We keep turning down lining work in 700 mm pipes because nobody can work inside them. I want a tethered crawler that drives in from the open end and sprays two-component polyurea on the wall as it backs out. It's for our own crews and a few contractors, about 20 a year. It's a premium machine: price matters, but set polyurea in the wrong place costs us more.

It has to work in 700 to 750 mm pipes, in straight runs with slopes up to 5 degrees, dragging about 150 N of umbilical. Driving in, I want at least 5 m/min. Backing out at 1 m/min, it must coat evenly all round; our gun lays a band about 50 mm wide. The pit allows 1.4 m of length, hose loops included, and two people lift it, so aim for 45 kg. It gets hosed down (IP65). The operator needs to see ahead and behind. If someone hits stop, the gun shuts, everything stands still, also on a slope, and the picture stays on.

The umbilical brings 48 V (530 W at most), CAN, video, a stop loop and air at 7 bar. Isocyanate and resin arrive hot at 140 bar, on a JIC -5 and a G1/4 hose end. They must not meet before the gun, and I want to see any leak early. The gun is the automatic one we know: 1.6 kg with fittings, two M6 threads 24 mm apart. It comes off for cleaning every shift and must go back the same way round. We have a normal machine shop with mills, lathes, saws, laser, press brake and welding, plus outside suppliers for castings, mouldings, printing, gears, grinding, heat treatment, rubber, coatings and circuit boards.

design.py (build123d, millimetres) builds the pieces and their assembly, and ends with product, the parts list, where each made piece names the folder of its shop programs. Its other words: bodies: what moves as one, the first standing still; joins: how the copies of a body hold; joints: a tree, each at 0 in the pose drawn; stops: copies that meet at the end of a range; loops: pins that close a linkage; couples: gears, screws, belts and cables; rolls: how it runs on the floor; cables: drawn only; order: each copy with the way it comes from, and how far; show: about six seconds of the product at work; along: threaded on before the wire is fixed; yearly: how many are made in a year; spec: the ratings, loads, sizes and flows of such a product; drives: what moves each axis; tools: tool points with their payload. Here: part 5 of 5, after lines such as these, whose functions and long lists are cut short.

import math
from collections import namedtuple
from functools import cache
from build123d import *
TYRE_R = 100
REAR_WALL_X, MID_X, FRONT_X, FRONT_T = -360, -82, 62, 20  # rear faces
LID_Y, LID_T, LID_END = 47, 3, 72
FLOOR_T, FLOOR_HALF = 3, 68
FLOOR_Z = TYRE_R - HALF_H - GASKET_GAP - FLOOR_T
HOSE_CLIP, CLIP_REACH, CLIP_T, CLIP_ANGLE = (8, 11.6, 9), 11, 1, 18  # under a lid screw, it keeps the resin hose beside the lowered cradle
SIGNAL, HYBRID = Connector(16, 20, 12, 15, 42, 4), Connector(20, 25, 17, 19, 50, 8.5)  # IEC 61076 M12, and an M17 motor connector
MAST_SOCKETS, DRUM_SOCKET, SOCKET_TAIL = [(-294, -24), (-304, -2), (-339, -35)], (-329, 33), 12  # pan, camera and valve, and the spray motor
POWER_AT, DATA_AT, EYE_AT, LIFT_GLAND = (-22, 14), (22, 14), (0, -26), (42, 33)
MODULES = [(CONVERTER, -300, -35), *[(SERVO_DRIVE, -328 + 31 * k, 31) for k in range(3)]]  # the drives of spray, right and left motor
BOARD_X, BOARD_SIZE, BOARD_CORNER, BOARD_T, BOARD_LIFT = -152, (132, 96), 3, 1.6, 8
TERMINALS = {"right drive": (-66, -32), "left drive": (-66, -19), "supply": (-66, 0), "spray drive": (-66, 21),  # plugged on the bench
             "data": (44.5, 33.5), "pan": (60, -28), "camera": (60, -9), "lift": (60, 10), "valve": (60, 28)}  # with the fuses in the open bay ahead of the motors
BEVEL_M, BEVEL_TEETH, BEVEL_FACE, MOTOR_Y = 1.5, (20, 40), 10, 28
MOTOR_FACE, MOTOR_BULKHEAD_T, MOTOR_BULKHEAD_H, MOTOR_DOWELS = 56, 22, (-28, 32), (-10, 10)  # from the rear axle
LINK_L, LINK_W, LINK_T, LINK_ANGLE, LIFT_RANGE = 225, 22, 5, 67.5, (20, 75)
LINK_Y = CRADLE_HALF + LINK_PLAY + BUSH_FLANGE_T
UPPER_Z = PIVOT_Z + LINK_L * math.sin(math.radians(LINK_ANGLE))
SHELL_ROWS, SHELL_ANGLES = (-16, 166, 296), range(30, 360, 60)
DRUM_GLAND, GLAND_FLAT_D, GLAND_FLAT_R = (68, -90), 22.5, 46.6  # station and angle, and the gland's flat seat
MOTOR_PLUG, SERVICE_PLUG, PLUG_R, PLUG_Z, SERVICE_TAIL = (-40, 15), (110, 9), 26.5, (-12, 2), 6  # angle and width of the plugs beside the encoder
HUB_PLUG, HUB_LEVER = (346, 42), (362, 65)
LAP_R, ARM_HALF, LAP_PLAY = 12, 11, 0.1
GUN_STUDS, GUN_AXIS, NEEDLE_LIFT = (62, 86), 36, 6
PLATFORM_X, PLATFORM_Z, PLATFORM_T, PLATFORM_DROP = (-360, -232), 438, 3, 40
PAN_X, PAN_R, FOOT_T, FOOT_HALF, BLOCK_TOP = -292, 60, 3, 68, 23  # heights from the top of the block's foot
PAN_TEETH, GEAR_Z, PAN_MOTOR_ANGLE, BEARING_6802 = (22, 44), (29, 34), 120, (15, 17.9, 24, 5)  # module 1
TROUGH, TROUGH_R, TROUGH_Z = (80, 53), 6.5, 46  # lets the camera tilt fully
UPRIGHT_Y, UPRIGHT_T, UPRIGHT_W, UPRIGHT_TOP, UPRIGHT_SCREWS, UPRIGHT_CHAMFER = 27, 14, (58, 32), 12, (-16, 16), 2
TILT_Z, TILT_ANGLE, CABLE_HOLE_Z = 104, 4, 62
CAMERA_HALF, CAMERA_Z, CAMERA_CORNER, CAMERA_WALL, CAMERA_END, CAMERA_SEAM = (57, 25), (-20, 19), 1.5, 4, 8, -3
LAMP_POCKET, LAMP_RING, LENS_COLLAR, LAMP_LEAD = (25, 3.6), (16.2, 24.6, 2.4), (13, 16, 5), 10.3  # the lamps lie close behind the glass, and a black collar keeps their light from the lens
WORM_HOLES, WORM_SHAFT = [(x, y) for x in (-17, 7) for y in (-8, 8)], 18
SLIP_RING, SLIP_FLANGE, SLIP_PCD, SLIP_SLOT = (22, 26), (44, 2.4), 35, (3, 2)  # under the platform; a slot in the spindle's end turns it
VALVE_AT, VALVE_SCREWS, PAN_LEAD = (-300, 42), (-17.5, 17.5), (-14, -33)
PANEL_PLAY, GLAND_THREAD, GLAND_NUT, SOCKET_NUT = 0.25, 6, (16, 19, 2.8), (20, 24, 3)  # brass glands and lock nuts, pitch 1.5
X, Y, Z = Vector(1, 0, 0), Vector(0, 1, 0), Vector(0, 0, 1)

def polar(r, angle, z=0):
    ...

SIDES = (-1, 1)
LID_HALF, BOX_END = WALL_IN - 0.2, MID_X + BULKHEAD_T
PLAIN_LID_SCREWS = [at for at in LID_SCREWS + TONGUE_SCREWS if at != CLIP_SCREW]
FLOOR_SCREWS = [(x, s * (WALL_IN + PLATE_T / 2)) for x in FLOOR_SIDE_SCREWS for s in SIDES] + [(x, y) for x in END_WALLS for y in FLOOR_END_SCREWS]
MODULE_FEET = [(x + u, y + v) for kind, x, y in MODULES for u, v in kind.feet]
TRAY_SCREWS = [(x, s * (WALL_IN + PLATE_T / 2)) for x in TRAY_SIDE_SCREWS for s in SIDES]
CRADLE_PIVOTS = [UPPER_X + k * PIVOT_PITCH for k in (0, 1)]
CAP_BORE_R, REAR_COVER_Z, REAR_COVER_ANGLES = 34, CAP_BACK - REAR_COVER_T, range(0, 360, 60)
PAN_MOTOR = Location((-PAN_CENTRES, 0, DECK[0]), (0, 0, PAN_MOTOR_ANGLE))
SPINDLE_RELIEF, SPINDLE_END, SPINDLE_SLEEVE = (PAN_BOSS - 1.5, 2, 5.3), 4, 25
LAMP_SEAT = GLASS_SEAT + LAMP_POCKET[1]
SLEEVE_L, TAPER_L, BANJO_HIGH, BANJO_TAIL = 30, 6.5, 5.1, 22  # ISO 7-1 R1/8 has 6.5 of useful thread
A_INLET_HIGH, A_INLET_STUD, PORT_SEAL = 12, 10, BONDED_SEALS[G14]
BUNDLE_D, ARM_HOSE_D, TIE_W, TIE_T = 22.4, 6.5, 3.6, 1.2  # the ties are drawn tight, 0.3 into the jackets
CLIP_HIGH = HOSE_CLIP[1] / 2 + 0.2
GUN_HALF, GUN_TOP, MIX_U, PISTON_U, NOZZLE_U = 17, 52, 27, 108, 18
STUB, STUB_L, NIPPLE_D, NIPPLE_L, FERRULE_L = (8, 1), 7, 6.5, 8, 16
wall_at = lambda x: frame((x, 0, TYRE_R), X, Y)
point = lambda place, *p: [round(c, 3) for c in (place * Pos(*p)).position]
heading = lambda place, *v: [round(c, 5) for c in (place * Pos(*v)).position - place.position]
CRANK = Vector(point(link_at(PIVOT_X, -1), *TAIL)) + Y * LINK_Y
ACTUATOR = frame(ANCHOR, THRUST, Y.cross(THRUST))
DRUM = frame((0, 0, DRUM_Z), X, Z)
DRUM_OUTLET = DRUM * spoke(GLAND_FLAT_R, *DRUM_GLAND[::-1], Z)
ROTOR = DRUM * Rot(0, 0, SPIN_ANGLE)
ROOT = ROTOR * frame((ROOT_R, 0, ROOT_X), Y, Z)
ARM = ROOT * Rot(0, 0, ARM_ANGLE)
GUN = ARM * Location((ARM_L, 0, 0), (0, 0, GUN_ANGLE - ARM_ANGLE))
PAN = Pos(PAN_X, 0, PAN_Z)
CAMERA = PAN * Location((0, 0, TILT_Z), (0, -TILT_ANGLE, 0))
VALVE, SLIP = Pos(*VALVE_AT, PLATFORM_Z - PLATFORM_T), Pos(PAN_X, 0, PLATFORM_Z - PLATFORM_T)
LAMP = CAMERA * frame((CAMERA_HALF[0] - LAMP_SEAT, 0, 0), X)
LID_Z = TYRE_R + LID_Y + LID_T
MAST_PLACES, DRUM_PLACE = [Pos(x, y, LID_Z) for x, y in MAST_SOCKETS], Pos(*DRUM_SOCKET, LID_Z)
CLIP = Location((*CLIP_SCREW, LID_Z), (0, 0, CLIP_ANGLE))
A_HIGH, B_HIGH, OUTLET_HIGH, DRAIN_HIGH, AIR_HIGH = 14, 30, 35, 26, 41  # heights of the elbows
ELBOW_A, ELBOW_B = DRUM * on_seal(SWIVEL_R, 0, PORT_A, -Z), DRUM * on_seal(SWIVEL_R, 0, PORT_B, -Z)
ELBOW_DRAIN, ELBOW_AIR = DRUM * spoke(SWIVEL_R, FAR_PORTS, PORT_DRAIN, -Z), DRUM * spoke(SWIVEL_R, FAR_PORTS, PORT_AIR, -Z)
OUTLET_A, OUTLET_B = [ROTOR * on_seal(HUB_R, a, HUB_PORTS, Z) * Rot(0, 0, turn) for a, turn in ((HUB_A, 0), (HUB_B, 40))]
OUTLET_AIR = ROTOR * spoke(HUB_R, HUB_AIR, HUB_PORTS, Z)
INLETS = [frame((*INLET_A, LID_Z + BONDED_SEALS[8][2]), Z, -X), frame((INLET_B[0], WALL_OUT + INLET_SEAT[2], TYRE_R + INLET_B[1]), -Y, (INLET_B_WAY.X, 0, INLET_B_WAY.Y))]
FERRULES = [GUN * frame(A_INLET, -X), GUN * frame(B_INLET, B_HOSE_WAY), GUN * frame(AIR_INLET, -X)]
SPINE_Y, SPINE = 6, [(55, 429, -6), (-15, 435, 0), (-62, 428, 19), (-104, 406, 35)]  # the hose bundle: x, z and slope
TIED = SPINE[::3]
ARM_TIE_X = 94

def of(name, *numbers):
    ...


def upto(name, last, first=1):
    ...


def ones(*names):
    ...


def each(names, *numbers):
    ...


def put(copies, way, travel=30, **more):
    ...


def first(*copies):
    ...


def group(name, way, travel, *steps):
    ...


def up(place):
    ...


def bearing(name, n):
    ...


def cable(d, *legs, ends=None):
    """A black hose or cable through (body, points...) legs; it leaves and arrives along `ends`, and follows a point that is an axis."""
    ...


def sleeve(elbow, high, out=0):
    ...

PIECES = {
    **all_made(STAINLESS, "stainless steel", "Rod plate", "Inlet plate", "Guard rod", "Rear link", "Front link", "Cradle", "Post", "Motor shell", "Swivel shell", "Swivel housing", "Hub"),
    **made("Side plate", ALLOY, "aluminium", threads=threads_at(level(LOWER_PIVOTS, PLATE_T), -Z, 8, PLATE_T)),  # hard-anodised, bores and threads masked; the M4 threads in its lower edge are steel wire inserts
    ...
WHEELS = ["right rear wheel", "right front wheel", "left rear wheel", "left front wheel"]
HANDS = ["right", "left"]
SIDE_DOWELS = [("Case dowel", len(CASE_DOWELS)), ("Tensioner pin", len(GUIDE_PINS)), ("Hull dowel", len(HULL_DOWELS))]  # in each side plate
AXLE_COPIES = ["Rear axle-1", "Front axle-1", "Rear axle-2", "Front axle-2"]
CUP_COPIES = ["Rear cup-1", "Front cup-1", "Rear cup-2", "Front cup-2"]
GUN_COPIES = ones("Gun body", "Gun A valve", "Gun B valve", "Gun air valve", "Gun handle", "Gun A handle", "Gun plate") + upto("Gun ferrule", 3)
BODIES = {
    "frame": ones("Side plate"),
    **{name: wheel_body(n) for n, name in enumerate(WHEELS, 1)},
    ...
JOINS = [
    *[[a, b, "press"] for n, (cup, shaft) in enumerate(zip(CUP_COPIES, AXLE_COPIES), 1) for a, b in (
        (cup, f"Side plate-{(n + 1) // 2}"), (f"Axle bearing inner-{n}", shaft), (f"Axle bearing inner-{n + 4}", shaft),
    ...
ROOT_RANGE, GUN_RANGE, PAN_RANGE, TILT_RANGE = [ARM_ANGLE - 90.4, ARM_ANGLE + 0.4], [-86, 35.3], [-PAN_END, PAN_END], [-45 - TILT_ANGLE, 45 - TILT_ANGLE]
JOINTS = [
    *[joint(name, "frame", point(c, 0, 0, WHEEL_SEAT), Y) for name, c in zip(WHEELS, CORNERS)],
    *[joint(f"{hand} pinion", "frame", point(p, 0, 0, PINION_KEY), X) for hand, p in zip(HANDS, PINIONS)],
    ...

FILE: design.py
def axle_steps(k, s):
    """An axle takes both its bearings under the press, with the sprocket between them, and then slides into its cup."""
    out = s * Y
    return group(f"axle {k}", out, 50, first(AXLE_COPIES[k - 1]), put(bearing("Axle bearing", k), -out, 40), put(of("Axle key", k), Z, 10),
                 put(of("Sprocket", k), out, 80), put(of("Shim ring", k), out, 60), put(bearing("Axle bearing", k + 4), out, 60))


def side_steps(n, s):
    """A side plate with its rear axle and its ledge."""
    corners, out = (2 * n - 1, 2 * n), s * Y
    dowels = [copy for name, count in SIDE_DOWELS for copy in upto(name, n * count, (n - 1) * count + 1)]
    return [first(f"Side plate-{n}"), put(dowels, out), put(of("Oil screw", n), -out), put([CUP_COPIES[k - 1] for k in corners], out),
            *axle_steps(corners[0], s), put(of("Axle key", n + 4), Z, 10), put(of("Bevel wheel", n), -out), put(of("Bevel set screw", n), Z, 10),
            put(of("Ledge", n), -out), put(upto("Ledge screw", 3 * n, 3 * n - 2), -out)]


def wheel_steps(n, s):
    """Front axle, chain, case and wheels of one side."""
    corners, out = (2 * n - 1, 2 * n), s * Y
    carriers = [step for k in corners for step in group(f"carrier {k}", out, 30, first(f"Seal carrier-{k}"), put(of("Axle ring", k, k + 4), out, 20), put(of("Axle seal", k), out))]
    wheels = [step for k in corners for step in group(f"wheel {k}", out, 50, first(f"Rim-{k}"), put(of("Tyre", k), -out, 60))]
    return [*axle_steps(corners[1], s), {"put": of("Chain", n), "in_place": "wound"}, put(of("Chain tensioner", n), out),
            *group(f"case {n}", out, 90, first(f"Side case-{n}"), carriers, put(upto("Carrier screw", 8 * n, 8 * n - 7), -out)), put(upto("Case screw", 14 * n, 14 * n - 13), out, 40),
            put(of("Tensioner screw", *corners) + of("Chain plug", n), -Z),
            put(of("Wheel key", *corners), Z, 10), *wheels, put(of("Wheel cap", *corners), out), put(of("Wheel screw", *corners), out)]


def outside(name, count, travel=30):
    """The first half of these copies comes from the right, the rest from the left."""
    return [put(upto(name, count // 2), -Y, travel), put(upto(name, count, count // 2 + 1), Y, travel)]


def inside(name, count, travel=30):
    return [put(upto(name, count // 2), Y, travel), put(upto(name, count, count // 2 + 1), -Y, travel)]


def shell_screws(row):
    return [put(of("Shell screw", 6 * row + k), heading(DRUM, *polar(1, a)), 10) for k, a in enumerate(SHELL_ANGLES, 1)]


def link(name, n, way, travel):
    s, bush = SIDES[n - 1], 2 * n - (name == "Rear link")
    return group(f"{name.lower()} {n}", way, travel, first(f"{name}-{n}"), put(of("Pivot bush", bush), s * Y, 10), put(of("Pivot bush", bush + 4), -s * Y, 10))


ORDER = [
    *group("left side", None, 0, *side_steps(2, 1)),
    *group("motors", -Y, 130, first("Motor bulkhead-1"), put(upto("Pinion bearing", 2), -X),
           *[group(f"motor {n}", X, 40, first(*each(("Drive motor", "Drive motor shaft"), n)), put(of("Pinion shim", n), -X, 35), put(of("Pinion key", n), Z, 10)) for n in (1, 2)],
           put(upto("Motor screw", 8), -X), put(upto("Bevel pinion", 2), -X, 35), put(upto("Pinion washer", 2), -X, 10), put(upto("Pinion screw", 2), -X, 15),
           put(upto("Gear cover", 2), -X), put(upto("Gear cover screw", 4), -X, 15)),
    *group("rear wall", -Y, 20, first("Rear wall-1"), put(ones("Power socket", "Data socket", "Tow eye"), -X), put(ones("Tow eye nut"), X)),
    *group("lift drive", -Y, 130, first("Mid bulkhead-1"), put(ones("Gland"), X), put(ones("Clevis"), X), put(upto("Clevis seal", 2), -X), put(upto("Clevis screw", 2), -X),
           put(ones("Actuator", "Actuator rod"), X), put(ones("Clevis pin"), -Y, 45), put(upto("Clevis clip", 2), -Z, 20),
           put(ones("Cross bar"), -Y, 60), link("Rear link", 1, -Y, 20), link("Rear link", 2, Y, 20), outside("Crank washer", 2), outside("Crank screw", 2)),
    {"put": ones("Front bulkhead"), "path": [[0, 0, 92], [-60, 0, 40]]},
    put(upto("Bulkhead screw", 16, 9), Y),
    *group("right side", -Y, 40, *side_steps(1, -1)),
    put(upto("Bulkhead screw", 8), -Y),
    *wheel_steps(1, -1),
    *wheel_steps(2, 1),
    put(ones("Floor gasket"), -Z),
    *group("floor", -Z, 40, first("Floor-1"), put(upto("Standoff", 6), -Z, 10), put(ones("Controller board"), Z), put(upto("Board screw", 6), Z), put(ones("Converter") + upto("Motor drive", 3), Z),
           put(upto("Module seal", len(MODULE_FEET)), -Z), put(upto("Module screw", len(MODULE_FEET)), -Z)),
    put(upto("Floor screw", len(FLOOR_SCREWS)), -Z),
    put(ones("Lid gasket"), Z, 50),
    *group("lid", Z, 60, first("Lid-1"), put(upto("Mast socket", 3) + ones("Drum socket"), Z), put(upto("Gland nut", 3) + ones("Socket nut"), -Z),
           put(ones("A inlet seal", "Test seal"), Z), put(ones("A inlet banjo", "Test screw"), Z), put(ones("A inlet nut"), -Z)),
    put(upto("Lid screw", len(PLAIN_LID_SCREWS)), Z, 50), put(ones("Hose clip"), Z, 50), put(ones("Clip screw"), Z, 50),
    *group("guard", -Y, 20, first("Rod plate-1"), put(ones("Guard rod"), -Y)),
    *group("inlet", Y, 20, first("Inlet plate-1"), put(ones("Inlet banjo"), -Y), put(ones("Inlet nut"), Y)),
    put(upto("Plate screw", 4), -Y), put(upto("Plate screw", 7, 5) + ones("Plate bolt"), Y), put(ones("Plate nut"), -Y), *outside("Rail screw", 8),
    *link("Front link", 1, Z, 90), *link("Front link", 2, Z, 90),
    put(upto("Pivot spacer", 4), X, 30), *inside("Pivot pin", 4, 24),
    put(ones("Tray"), -Z), put(upto("Tray screw", len(TRAY_SCREWS)), -Z),
    *group("cradle", Z, 40, first("Cradle-1"), put(upto("Cradle tie", 2), -Z), outside("Tie screw", 4)),
    put(of("Pivot pin", 5, 6), -Y), put(of("Pivot pin", 7, 8), Y), *[{"put": of("Pivot nut", n), "path": [[0, -s * 15, 0], [0, 0, -60], [0, 0, -1], [(-1) ** n * 40, 0, 0]]} for n, s in enumerate((-1, -1, 1, 1), 1)],
    *group("drum", Z, 60, first("Swivel housing-1"), put(of("Gallery plug", 1), -X), put(of("Gallery plug", 2), up(ELBOW_DRAIN), 10), put(upto("Tail seal", 4), -X, 75), put(upto("Swivel seal", 4), X, 75), put(bearing("Tail bearing", 1), -X),
           group("rotor", X, 160, first("Rotor-1"), put(ones("Hub dowel"), X), put(bearing("Nose bearing", 1), X, 50), put(bearing("Nose bearing", 2), X, 50), put(ones("Nose shim"), X, 50)),
           {"put": of("Coupling key", 2), "path": [heading(ROTOR, 0, 5, 0), [-30, 0, 0]]},
           put(ones("Swivel shell"), X, 150), shell_screws(2), put(upto("Drain tube", 4), -Z),
           group("collar", X, 40, first("Collar-1"), put(ones("Hub seal"), X)), put(upto("Collar screw", 6), X),
           group("spray drive", -X, 40, first("Motor flange-1"), put(of("Shell ring", 2), -X), put(ones("Spray motor", "Spray motor shaft"), -X), put(upto("Spray motor screw", 4), X),
                 put(of("Coupling key", 1), heading(ROTOR, 0, 1, 0), 10), put(upto("Coupling", 2) + ones("Coupling disc"), X, 40)),
           put(upto("Flange bolt", 4), -X, 45),
           group("motor cover", -X, 205, first("Motor shell-1"), put(ones("Drum gland"), up(DRUM_OUTLET)), {"put": of("Gland nut", 4), "path": [heading(DRUM_OUTLET, 0, 0, -20), [-125, 0, 0]]}), shell_screws(1),
           put(ones("Motor plug", "Service plug"), -X),
           group("rear cap", -X, 30, first("Rear cap-1"), put(of("Shell ring", 1), X)), shell_screws(0),
           group("rear cover", -X, 30, first("Rear cover-1"), put(ones("Service socket"), -X), put(of("Gland nut", 5), X)), put(upto("Rear cover screw", 6), -X),
           put(ones("Drain elbow"), up(ELBOW_DRAIN)), put(ones("Air elbow"), up(ELBOW_AIR)), put(upto("Port seal", 2), up(ELBOW_A)),
           [put([copy], up(ELBOW_A), 55) for copy in ("A elbow-1", "Port seal-5", "A elbow bolt-1", "B elbow-1", "Port seal-6", "B elbow bolt-1")]),
    {"put": ones("Rear band", "Front band"), "in_place": "tied"},
    *group("hub", X, 30, first("Hub-1"), put(upto("Passage ring", 2) + ones("Nose ring"), -X), put(ones("Bolt ring"), X, 20), put(ones("Flush plug"), heading(ROTOR, *polar(1, HUB_PLUG[1]))),
           put(of("Port seal", 3), up(OUTLET_A)), put(ones("A hub elbow"), up(OUTLET_A)), put(of("Port seal", 4), up(OUTLET_B)), put(ones("B hub elbow"), up(OUTLET_B)), put(of("Air elbow", 2), up(OUTLET_AIR))),
    *group("hub bolt", X, 65, first("Hub bolt-1"), put(of("Stem ring", 2), -X, 35), put(of("Stem ring", 1), -X)),
    put(ones("Lock lever"), heading(ROTOR, *polar(1, HUB_LEVER[1]))),
    put(ones("Root bracket"), heading(ROOT, 0, 1, 0)), put(upto("Root screw", 2), heading(ROOT, 0, 1, 0), 60),
    put(ones("Arm"), up(ROOT)), put(of("Hinge screw", 1), up(ROOT)), put(ones("Gun bracket"), heading(GUN, 0, 0, -1)), put(of("Hinge screw", 2), up(GUN)),
    put(upto("Hinge lock nut", 2), heading(ROOT, 0, 0, -1), 15),
    *group("gun", heading(GUN, 0, 1, 0), 40, first(*GUN_COPIES, "Gun needle-1"), put(ones("Gun stud", "Key stud"), heading(GUN, 0, -1, 0))), put(upto("Gun screw", 2), heading(GUN, 0, 0, -1), 20),
    *outside("Post", 4, 10), *outside("Post screw", 8, 15),
    *group("platform", Z, 50, first("Platform-1"), put(upto("Foot nut", 4), -Z, 10), put(ones("Grommet"), Z, 10), put(ones("Trigger valve"), -Z), put(upto("Valve screw", 2), -Z)), *outside("Platform screw", 4),
    *group("pan unit", Z, 30, first("Pan base-1"), put(ones("Deck stop"), Z), put(bearing("Pan bearing", 1), -Z), put(ones("Pan spacer"), Z), put(bearing("Pan bearing", 2), Z), put(ones("Camera motor", "Camera motor shaft"), -Z), put(upto("Pan motor screw", 4), Z),
           put(ones("Pan pinion"), Z), put(ones("Pan set screw"), -X, 10), put(ones("Adapter block"), -Z), put(upto("Pan base screw", 4), Z),
           group("head", Z, 50, first("Camera housing-1"), put(of("Pivot bush", 9), Y, 10), [put([copy], up(LAMP), 10) for copy in ones("LED ring", "Lens collar", "Window")],
                 {"put": each(("Camera motor", "Camera motor shaft"), 2), "path": [[0, WORM_SHAFT + 0.5, 0], heading(CAMERA, 0, 0, -50)]}, put(upto("Tilt motor screw", 4), -Y, 10), put(ones("Tilt ring"), -Y, 20), put(ones("Camera gasket"), heading(CAMERA, 0, 0, -1)),
                 group("camera cover", heading(CAMERA, 0, 0, -1), 40, first("Camera cover-1"), put(ones("Camera module"), up(CAMERA)), put(of("Cover screw", 5, 6), heading(CAMERA, 0, 0, -1))),
                 put(upto("Cover screw", 4), heading(CAMERA, 0, 0, -1)), put(ones("Tilt washer"), -Y, 20), put(ones("Drive upright"), -Y, 20), put(ones("Tilt set screw"), Z, 15),
                 group("idle side", Y, 20, first("Idle upright-1"), put(ones("Trunnion"), -Y), put(ones("Trunnion ring"), -Y, 10), put(ones("Trunnion sleeve"), Y)),
                 group("table", -Z, 20, first("Turntable-1"), put(ones("Table stop", "Skirt ring"), -Z), put(ones("Pan wheel"), -Z), put(upto("Table screw", 3), Z), put(ones("Spindle sleeve"), Z, 55)), put(upto("Upright screw", 4), -Z)),
           put(ones("Pan nut"), -Z, 15)),
    put(upto("Foot screw", 4), Z),
    put(ones("Slip ring", "Slip ring rotor"), -Z), put(upto("Slip ring screw", 3), -Z, 35),
    put(upto("Mast plug", 3) + ones("Drum plug"), Z, 20),
    {"put": upto("Hose tie", 2) + ones("Arm tie"), "in_place": "tied"},
]

# Supply: 48 V, 11 A at most, from the umbilical, fused at the surface, by the power socket to the converter; 24 V, 25 A from there to the board, on four contacts a pole.
# All peaks together take 21.1 A. Two stop relays, held by the stop loop in the data socket, switch the motors' rails: the wheels' (8 A peak, fuse 10 A) and that of all others (12.8 A peak, fuse 15 A).
# Wheel motors (2 A, limited to 4 A each) and spray motor (6.7 A, limited to 10 A, on two contacts a pole): a motor drive each, with their encoders and brakes in the same hybrid cable. The spray motor's brake takes 0.3 A more, on two of its plug's signal poles.
# Lift actuator (2 A) with its potentiometer and limit switches: bridge U4. Pan motor (0.15 A) with its encoder: bridge U5.
# Camera module (0.25 A with the LED ring, which it drives): 24 V unswitched behind a 1.1 A fuse, CAN and video, and for the tilt motor (0.15 A) 24 V from the switched rail behind a 0.5 A fuse, all through the slip ring. 5 V, 0.1 A on the board for the controller.
# Trigger valve (0.13 A): a transistor and a 0.3 A fuse on the switched rail, so that a stop shuts the gun.
# Mast and drum unplug at the lid; the leads under the lid have slack to lift it. No 24 V pole of a mast socket carries a signal in another, so that a plug in the wrong one does no harm:
# pan 1 ground, 2 and 3 motor, 4 3.3 V, 5 and 6 encoder; camera 1 ground, 2 the tilt motor's 24 V, 4 and 5 CAN, 6 video, 7 24 V; valve 7 24 V, 8 return.
# The spray motor is plugged in through the drum's open rear; the socket in the rear cover is its service plug. The hoses are conductive and earth the gun through the pumps.
# Each leak of the swivel drips from a tube of its own under the cradle, the air's at a hole ahead of it, and the hub joint's at two holes in the hub.
# After a shift, both of the isocyanate's rooms are flushed through the drain elbow.
# The umbilical stays outside: A's hose comes in between the posts and down to its banjo's nipple, B's outside the rail to its banjo's tail, air to the valve's inlet; its strength member pulls on the tow eye.
def on(body, place, *points):
    return [body, *[point(place, *p) for p in points]]


def bundle(side, lift):
    """One line of the bundle, so far beside and above its spine, straight through each tie. It moves with the drum; the slack lies behind it."""
    ways = [-X.rotate(Axis.Y, -slope) for _, _, slope in SPINE]
    return ["cradle", *[Axis(Vector(at[0], SPINE_Y + side, at[1]) + Y.cross(way) * lift + way * along, way)
                        for at, way in zip(SPINE, ways) for along in ((-TIE_W / 2, TIE_W / 2) if at in TIED else (0,))]]


def bent(body, place, start, way, *points):
    """A leg of straights and tangent arcs from point to point."""
    stations = [Axis(start, way)]
    for end in map(Vector, points):
        at, way = stations[-1].position, stations[-1].direction
        steps = math.ceil(way.get_angle(end - at) / 12)
        run = Edge.make_tangent_arc(at, way, end) if way.get_angle(end - at) > 1 else Edge.make_line(at, end)
        stations += [Axis(run @ (k / steps), run % (k / steps)) for k in range(1, steps)] + [Axis(end, run % 1)]
    return [body, *[station.located(place) for station in stations]]


def over_lid(place, c):
    return point(place, 0, 0, c.length)


def under_lid(place):
    return point(place, 0, 0, -SOCKET_TAIL)


def lid_loop(place, wide):
    """The slack of a lead under its socket, between the gear covers; it rises into the lane toward the board."""
    lane = LANE_Z - LID_Z
    return bent("frame", place, (0, 0, -SOCKET_TAIL), DOWN, (0, 0, -55), (wide, 0, -55), (wide, 0, lane - 22), (wide + 22, 0, lane))


def plug(n, end, y=0):
    kind, x, middle = MODULES[n]
    return (x + end * (kind.size[0] / 2 - 5), middle + y, FLOOR_Z + FLOOR_T + kind.size[2])


def terminal(name):
    x, y = TERMINALS[name]
    return (BOARD_X + x, y, FLOOR_Z + BOARD_LIFT + BOARD_T + 5)


DOWN, UP, BACK = (0, 0, -1), (0, 0, 1), (-1, 0, 0)
ARM_SIDE = ARM_HALF + ARM_HOSE_D / 2 + 0.15
HEAD_WAY = [(0, y, z) for y, z in ((42, TILT_Z), (56, TILT_Z - 14), (56, CABLE_HOLE_Z + 14), (42, CABLE_HOLE_Z), (16, CABLE_HOLE_Z), (0, TROUGH_Z), (0, SPINDLE_END + 3))]  # through trunnion, upright and spindle
TILT_LOOP = [(-29, 7.5, 12), (-21, 7.5, -14), (-10.5, 7.5, -7), (0, 20, 0)]  # in the camera, it takes up the tilt
LANE_Z = TYRE_R + (MOTOR_BULKHEAD_H[1] + LID_Y) / 2  # the leads pass between the motors' bulkhead and the lid
HOSES = [
    cable(8, ["cradle", sleeve(ELBOW_A, A_HIGH), (160, 0, 413), (110, 0, 421)], bundle(-5.8, -4.7),
          ["frame", Axis((-335, 10, 327), (-1, 0.15, 0.04)), (-399, 25, 321), (-423, 35, 290), (-403, 44, 253), (-357, 51, 216), (-329, 50, 189), (-304, 43, 169), sleeve(INLETS[0], A_INLET_HIGH)], ends=(BACK, heading(INLETS[0], -1, 0, 0))),
    cable(8, ["cradle", sleeve(ELBOW_B, B_HIGH), (200, 0, 426), (160, 2, 427), (110, 4, 431)], bundle(-3.9, 6.4),
          ["frame", Axis((-345, 0, 337), (-1, 0, -0.04)), (-420, 0, 327), (-456, 12, 305), (-448, 28, 272), (-385, 18, 249), (-324, 12, 210), (-287, 12, 187), (-250, 15, 174), (-220, 27, 163),
           *[Axis(point(CLIP, x, -CLIP_REACH, CLIP_HIGH), heading(CLIP, 1, 0, 0)) for x in (-5, 5)], (-156, 49, 162), (-126, 50.5, 178), (-99, 54.5, 190), sleeve(INLETS[1], BANJO_HIGH)], ends=(BACK, heading(INLETS[1], -1, 0, 0))),
    cable(6, ["cradle", sleeve(ELBOW_AIR, AIR_HIGH), (212, 34, 426), (160, 24, 425), (110, 13, 426)], bundle(0, 0),
          ["frame", Axis((-280, 27, 352), (-1, 0.3, 0.6)), point(VALVE, 0, -6, -32)], ends=(BACK, UP)),
    cable(ARM_HOSE_D, ["rotor", sleeve(OUTLET_A, OUTLET_HIGH)], on("rotor", ROOT, (41, -147, 12), (68, -137, 3), (86, -108, -8), (80, -56, 1), (69, -10, 17)),
          on("arm", ARM, (74, -18, 16), (ARM_TIE_X, -5.5, ARM_SIDE), (121, 0, 17), (158, 9, 38)), on("gun", GUN, (3, -10, 38)), on("gun", FERRULES[0], (0, 0, FERRULE_L)), ends=(X, heading(FERRULES[0], 0, 0, -1))),
    cable(ARM_HOSE_D, ["rotor", sleeve(OUTLET_B, OUTLET_HIGH)], on("rotor", ROOT, (32, -157, -38), (52, -183, -35), (78, -191, -32), (98, -170, -27), (100, -115, -21), (88, -52, -16), (63, 2, -16)),
          on("arm", ARM, (74, -13, -15), (ARM_TIE_X, -5.5, -ARM_SIDE), (125, 3, -17), (160, 3, -30), (187, -1, -44)), on("gun", GUN, (3, 35, -45)), on("gun", FERRULES[1], (0, 0, FERRULE_L)),
          ends=(heading(OUTLET_B, 1, 0, 0), heading(FERRULES[1], 0, 0, -1))),
    cable(4, ["rotor", sleeve(OUTLET_AIR, AIR_HIGH)], on("rotor", ROOT, (51, 9, -69)), on("arm", ARM, (62, -4, -39), (74, 3, -19), (ARM_TIE_X, 3, -ARM_SIDE), (108, 5, -20), (139, -12, -41)),
          on("gun", GUN, (9, -17, -25)), on("gun", FERRULES[2], (0, 0, FERRULE_L)), ends=(X, heading(FERRULES[2], 0, 0, -1))),
]
GLAND_END, CORE_BEND = GLAND_FLAT_R - GLAND_THREAD, 10  # the jacket ends in the gland; its cores run back beside the motor, and reach out of the open shell
CORE_WAY = [polar(GLAND_END - CORE_BEND, DRUM_GLAND[1], z) for z in (DRUM_GLAND[0] - CORE_BEND, PLUG_Z[0] + 0.5)] + [polar(PLUG_R, MOTOR_PLUG[0], PLUG_Z[0])]
SERVICE_LOOP = [polar(8, -115, PLUG_Z[0] - 2), (-26, 10, PLUG_Z[0] - 2), (-20, 15, PLUG_Z[0] - 5.5), polar(PLUG_R, SERVICE_PLUG[0], PLUG_Z[0])]  # lets the rear cover hang 60 off
WIRES = [
    cable(5, ["frame", point(wall_at(REAR_WALL_X), *POWER_AT, 14), Axis((-329, -24, 97), DOWN), plug(0, -1, 8)], ends=(X, DOWN)),
    cable(5, ["frame", plug(0, 1, 12), terminal("supply")], ends=((1, 0.2, 0.25), (1, 0.2, 0))),
    cable(4, ["frame", plug(2, 1, -15), (-272, -3, 56), (-248, -11, 50), terminal("right drive")], ends=((0, -1, 0.1), (1, -0.2, 0))),
    cable(4, ["frame", plug(3, 1, -15), (-243, -8, 53), terminal("left drive")], ends=((0, -1, 0.1), X)),
    cable(5, ["frame", plug(1, 1, -3), (-294, 27, 67), (-250, 26, 64.5), terminal("spray drive")], ends=((1, 0, 0.8), X)),
    cable(6.5, ["frame", (-150, -12.1, 115.9), (-195, 2, 128), (-240, 5, 137), (-284, 9, 124), plug(2, -1, -12)], ends=((-1, 0.5, 0.5), DOWN)),
    cable(6.5, ["frame", (-150, 28, 122.5), (-195, 22, 135), Axis((-250, 17, 136.5), BACK), (-270, 17, 128), Axis((-278, 17, 108), DOWN), plug(3, -1, -12)], ends=((-1, 0, 0.6), DOWN)),
    cable(3, ["frame", point(wall_at(REAR_WALL_X), *DATA_AT, 12), (-318, 22, 122), (-285, 26, 138), (-240, 27, 140), (-190, 32, 140), (-135, 35, 136), Axis((-107.5, 33.5, 108), DOWN), terminal("data")], ends=(X, DOWN)),
    cable(HYBRID.cable, bent("cradle", DRUM_OUTLET, (0, 0, -GLAND_THREAD), UP, (0, 0, 21), (54, -15, 37)), ["cradle", (128, 45, 393), (90, 22, 415)], bundle(6.9, 2.2),
          ["frame", (-205, 27, 350), Axis((-305, 29, 272), (-0.8, 0.1, -1)), over_lid(DRUM_PLACE, HYBRID)], ends=(up(DRUM_OUTLET), DOWN)),
    cable(2.5, bent("cradle", DRUM, polar(GLAND_END, *DRUM_GLAND[::-1]), polar(-1, DRUM_GLAND[1]), *CORE_WAY)),
    cable(6, ["frame", under_lid(DRUM_PLACE), (-329, 32, 104), (-333, 25, 82), plug(1, -1, -12)], ends=(DOWN, (-0.2, -0.2, -1))),
    cable(4, ["frame", terminal("lift"), (-98, 6, 85), (-103, 11, 110), (-103, 29, 127), Axis(point(wall_at(MID_X), *LIFT_GLAND, -2), X), Axis(point(wall_at(BOX_END), *LIFT_GLAND, 19), X), (-25, 40, 130)],
          on("actuator", ACTUATOR, (-38, 17, 60)), ends=(UP, -Y)),
    cable(SIGNAL.cable, bent("camera", CAMERA, (18, 7.5, 9), (-16, 0, 1), *TILT_LOOP), bent("pan", PAN, (0, UPRIGHT_Y, TILT_Z), Y, *HEAD_WAY)),
    cable(SIGNAL.cable, on("frame", SLIP, (0, 0, -SLIP_RING[1])), ["frame", (-282, -14, 368), (-286, -20, 290), over_lid(MAST_PLACES[1], SIGNAL)], ends=(DOWN, DOWN)),
    cable(3, lid_loop(MAST_PLACES[1], 27), ["frame", Axis((-130, -9, LANE_Z - 6), X), Axis((-92, -9, 104), DOWN), terminal("camera")], ends=(DOWN, DOWN)),

    cable(SIGNAL.cable, on("frame", PAN * PAN_MOTOR, (-38, 0, -19.5)), ["frame", Axis((PAN_X + PAN_LEAD[0], PAN_LEAD[1], PLATFORM_Z - 6), DOWN), (-289, -42, 370), (-285, -40, 290), over_lid(MAST_PLACES[0], SIGNAL)], ends=(DOWN, DOWN)),
    cable(3, lid_loop(MAST_PLACES[0], 20), ["frame", Axis((-130, -32, LANE_Z), X), Axis((-92, -28, 104), DOWN), terminal("pan")], ends=(DOWN, DOWN)),
    cable(SIGNAL.cable, on("frame", VALVE, (46, 0, -17.5)), ["frame", (-258, 24, 392), (-272, -16, 386), (-316, -27, 378), (-340, -44, 340), (-341, -44, 260), over_lid(MAST_PLACES[2], SIGNAL)], ends=(DOWN, DOWN)),
    cable(3, ["frame", under_lid(MAST_PLACES[2]), (-335, -33, 120), (-322, -24, 107), (-305, -15, 112), (-285, -13, 131), Axis((-252, -16, LANE_Z), X), (-170, -16, 142), (-135, 4, 142), (-108, 14, 139), Axis((-90, 20, 112), DOWN), terminal("valve")], ends=(DOWN, DOWN)),
    cable(2.5, bent("cradle", DRUM, (0, 0, REAR_COVER_Z + SERVICE_TAIL), UP, *SERVICE_LOOP)),
    cable(2, bent("camera", CAMERA, (18, 2, 4), BACK, (-28, 2, 4), (-35, -2.3, 3))),
    cable(1.5, bent("camera", CAMERA, (CAMERA_HALF[0] - LAMP_SEAT, LAMP_LEAD, 0), BACK, (49, LAMP_LEAD, 0), (44.3, 13.6, 0), (39.6, 16.9, 0), (12, 16.9, 0), (12, 6, 0), (18, 6, 0))),
]

product = {
    "name": "Pipe spray lining crawler",
    "yearly": 20,
    "pieces": PIECES,
    "bodies": BODIES,
    "joins": JOINS,
    "joints": JOINTS,
    "stops": [{"joint": "arm", "at": at, "between": ["Arm-1", "Root bracket-1"]} for at in ROOT_RANGE] + [{"joint": "gun", "at": at, "between": ["Gun bracket-1", "Arm-1"]} for at in GUN_RANGE]
             + [{"joint": "pan", "at": at, "between": ["Table stop-1", "Deck stop-1"]} for at in PAN_RANGE],
    "loops": [*[{"between": [f"{hand} front link", "cradle"], "at": [CRADLE_PIVOTS[1], s * (LINK_Y + LINK_T / 2), UPPER_Z], "axis": [0, 1, 0]} for hand, s in zip(HANDS, SIDES)],
              {"between": ["actuator rod", "rear links"], "at": list(CRANK), "axis": [0, 1, 0]}],
    "couples": [*[{"follows": f"{hand} pinion", "drive": f"{hand} rear wheel", "ratio": -s * BEVEL_TEETH[1] / BEVEL_TEETH[0], "between": each(("Bevel pinion", "Bevel wheel"), n)} for n, (hand, s) in enumerate(zip(HANDS, SIDES), 1)],
                *[{"follows": f"{hand} front wheel", "drive": f"{hand} rear wheel", "between": of("Sprocket", 2 * n, 2 * n - 1), "belt": f"Chain-{n}"} for n, hand in enumerate(HANDS, 1)],
                {"follows": "pan pinion", "drive": "pan", "ratio": -PAN_TEETH[1] / PAN_TEETH[0], "between": ones("Pan pinion", "Pan wheel")}],
    "rolls": {"along": [1, 0, 0], "wheels": [[name, f"Tyre-{n}"] for n, name in enumerate(WHEELS, 1)]},
    "drives": [*[{"joint": f"{hand} rear wheel", "by": each(("Drive motor", "Drive motor shaft"), n), "rated": 23, "peak": 45, "speed": 60, "brake": True} for n, hand in enumerate(HANDS, 1)],
               {"joint": "lift", "by": ones("Actuator", "Actuator rod"), "rated": 45, "peak": 52, "speed": 10, "brake": True},
               {"joint": "spin", "by": ones("Spray motor", "Spray motor shaft"), "rated": 30, "peak": 45, "speed": 180, "brake": True},
               {"joint": "trigger", "by": ones("Gun body", "Gun needle"), "rated": 180, "peak": 180, "speed": 100},  # 7 bar on 301 mm2, less 30 N of return spring
               {"joint": "pan", "by": ones("Camera motor", "Camera motor shaft"), "rated": 0.9, "peak": 1.8, "speed": 30, "brake": True},
               {"joint": "tilt", "by": each(("Camera motor", "Camera motor shaft"), 2), "rated": 0.5, "peak": 1, "speed": 20, "brake": True}],
    "tools": [{"on": "Gun bracket-1", "at": point(GUN, sum(GUN_STUDS) / 2, GUN_AXIS, 0), "payload_kg": 1.6}],
    "cables": HOSES + WIRES,
    "order": ORDER,
    "show": [{"move": {"roll": 200, "lift": 30, "pan": 50, "tilt": -20}, "seconds": 1.5},
             {"move": {"lift": 0, "pan": 0, "tilt": 0}, "seconds": 1.2},
             {"move": {"trigger": NEEDLE_LIFT}, "seconds": 0.2},
             {"move": {"roll": 0, "spin": 720}, "seconds": 4.5, "steady": True},
             {"move": {"trigger": 0}, "seconds": 0.2}],
    "spec": {"grams": 45000, "volts": 48, "watts": 530, "ip": 65,
             "flows": [*[{"of": of_what, "bar": bar, "in": sleeve(a, high_a, -2), "out": sleeve(b, high_b, -2), "bore": 2.5} for of_what, bar, a, high_a, b, high_b in (
                 ("isocyanate", 140, ELBOW_A, A_HIGH, OUTLET_A, OUTLET_HIGH), ("resin", 140, ELBOW_B, B_HIGH, OUTLET_B, OUTLET_HIGH), ("air", 7, ELBOW_AIR, AIR_HIGH, OUTLET_AIR, AIR_HIGH))],
                       {"of": "polyurea", "bar": 140, "in": point(FERRULES[0], 0, 0, 4), "out": point(GUN, NOZZLE_U + 1, GUN_AXIS, 0), "open": {"trigger": NEEDLE_LIFT}, "shut": {"trigger": 0}, "bore": 1}]},
}
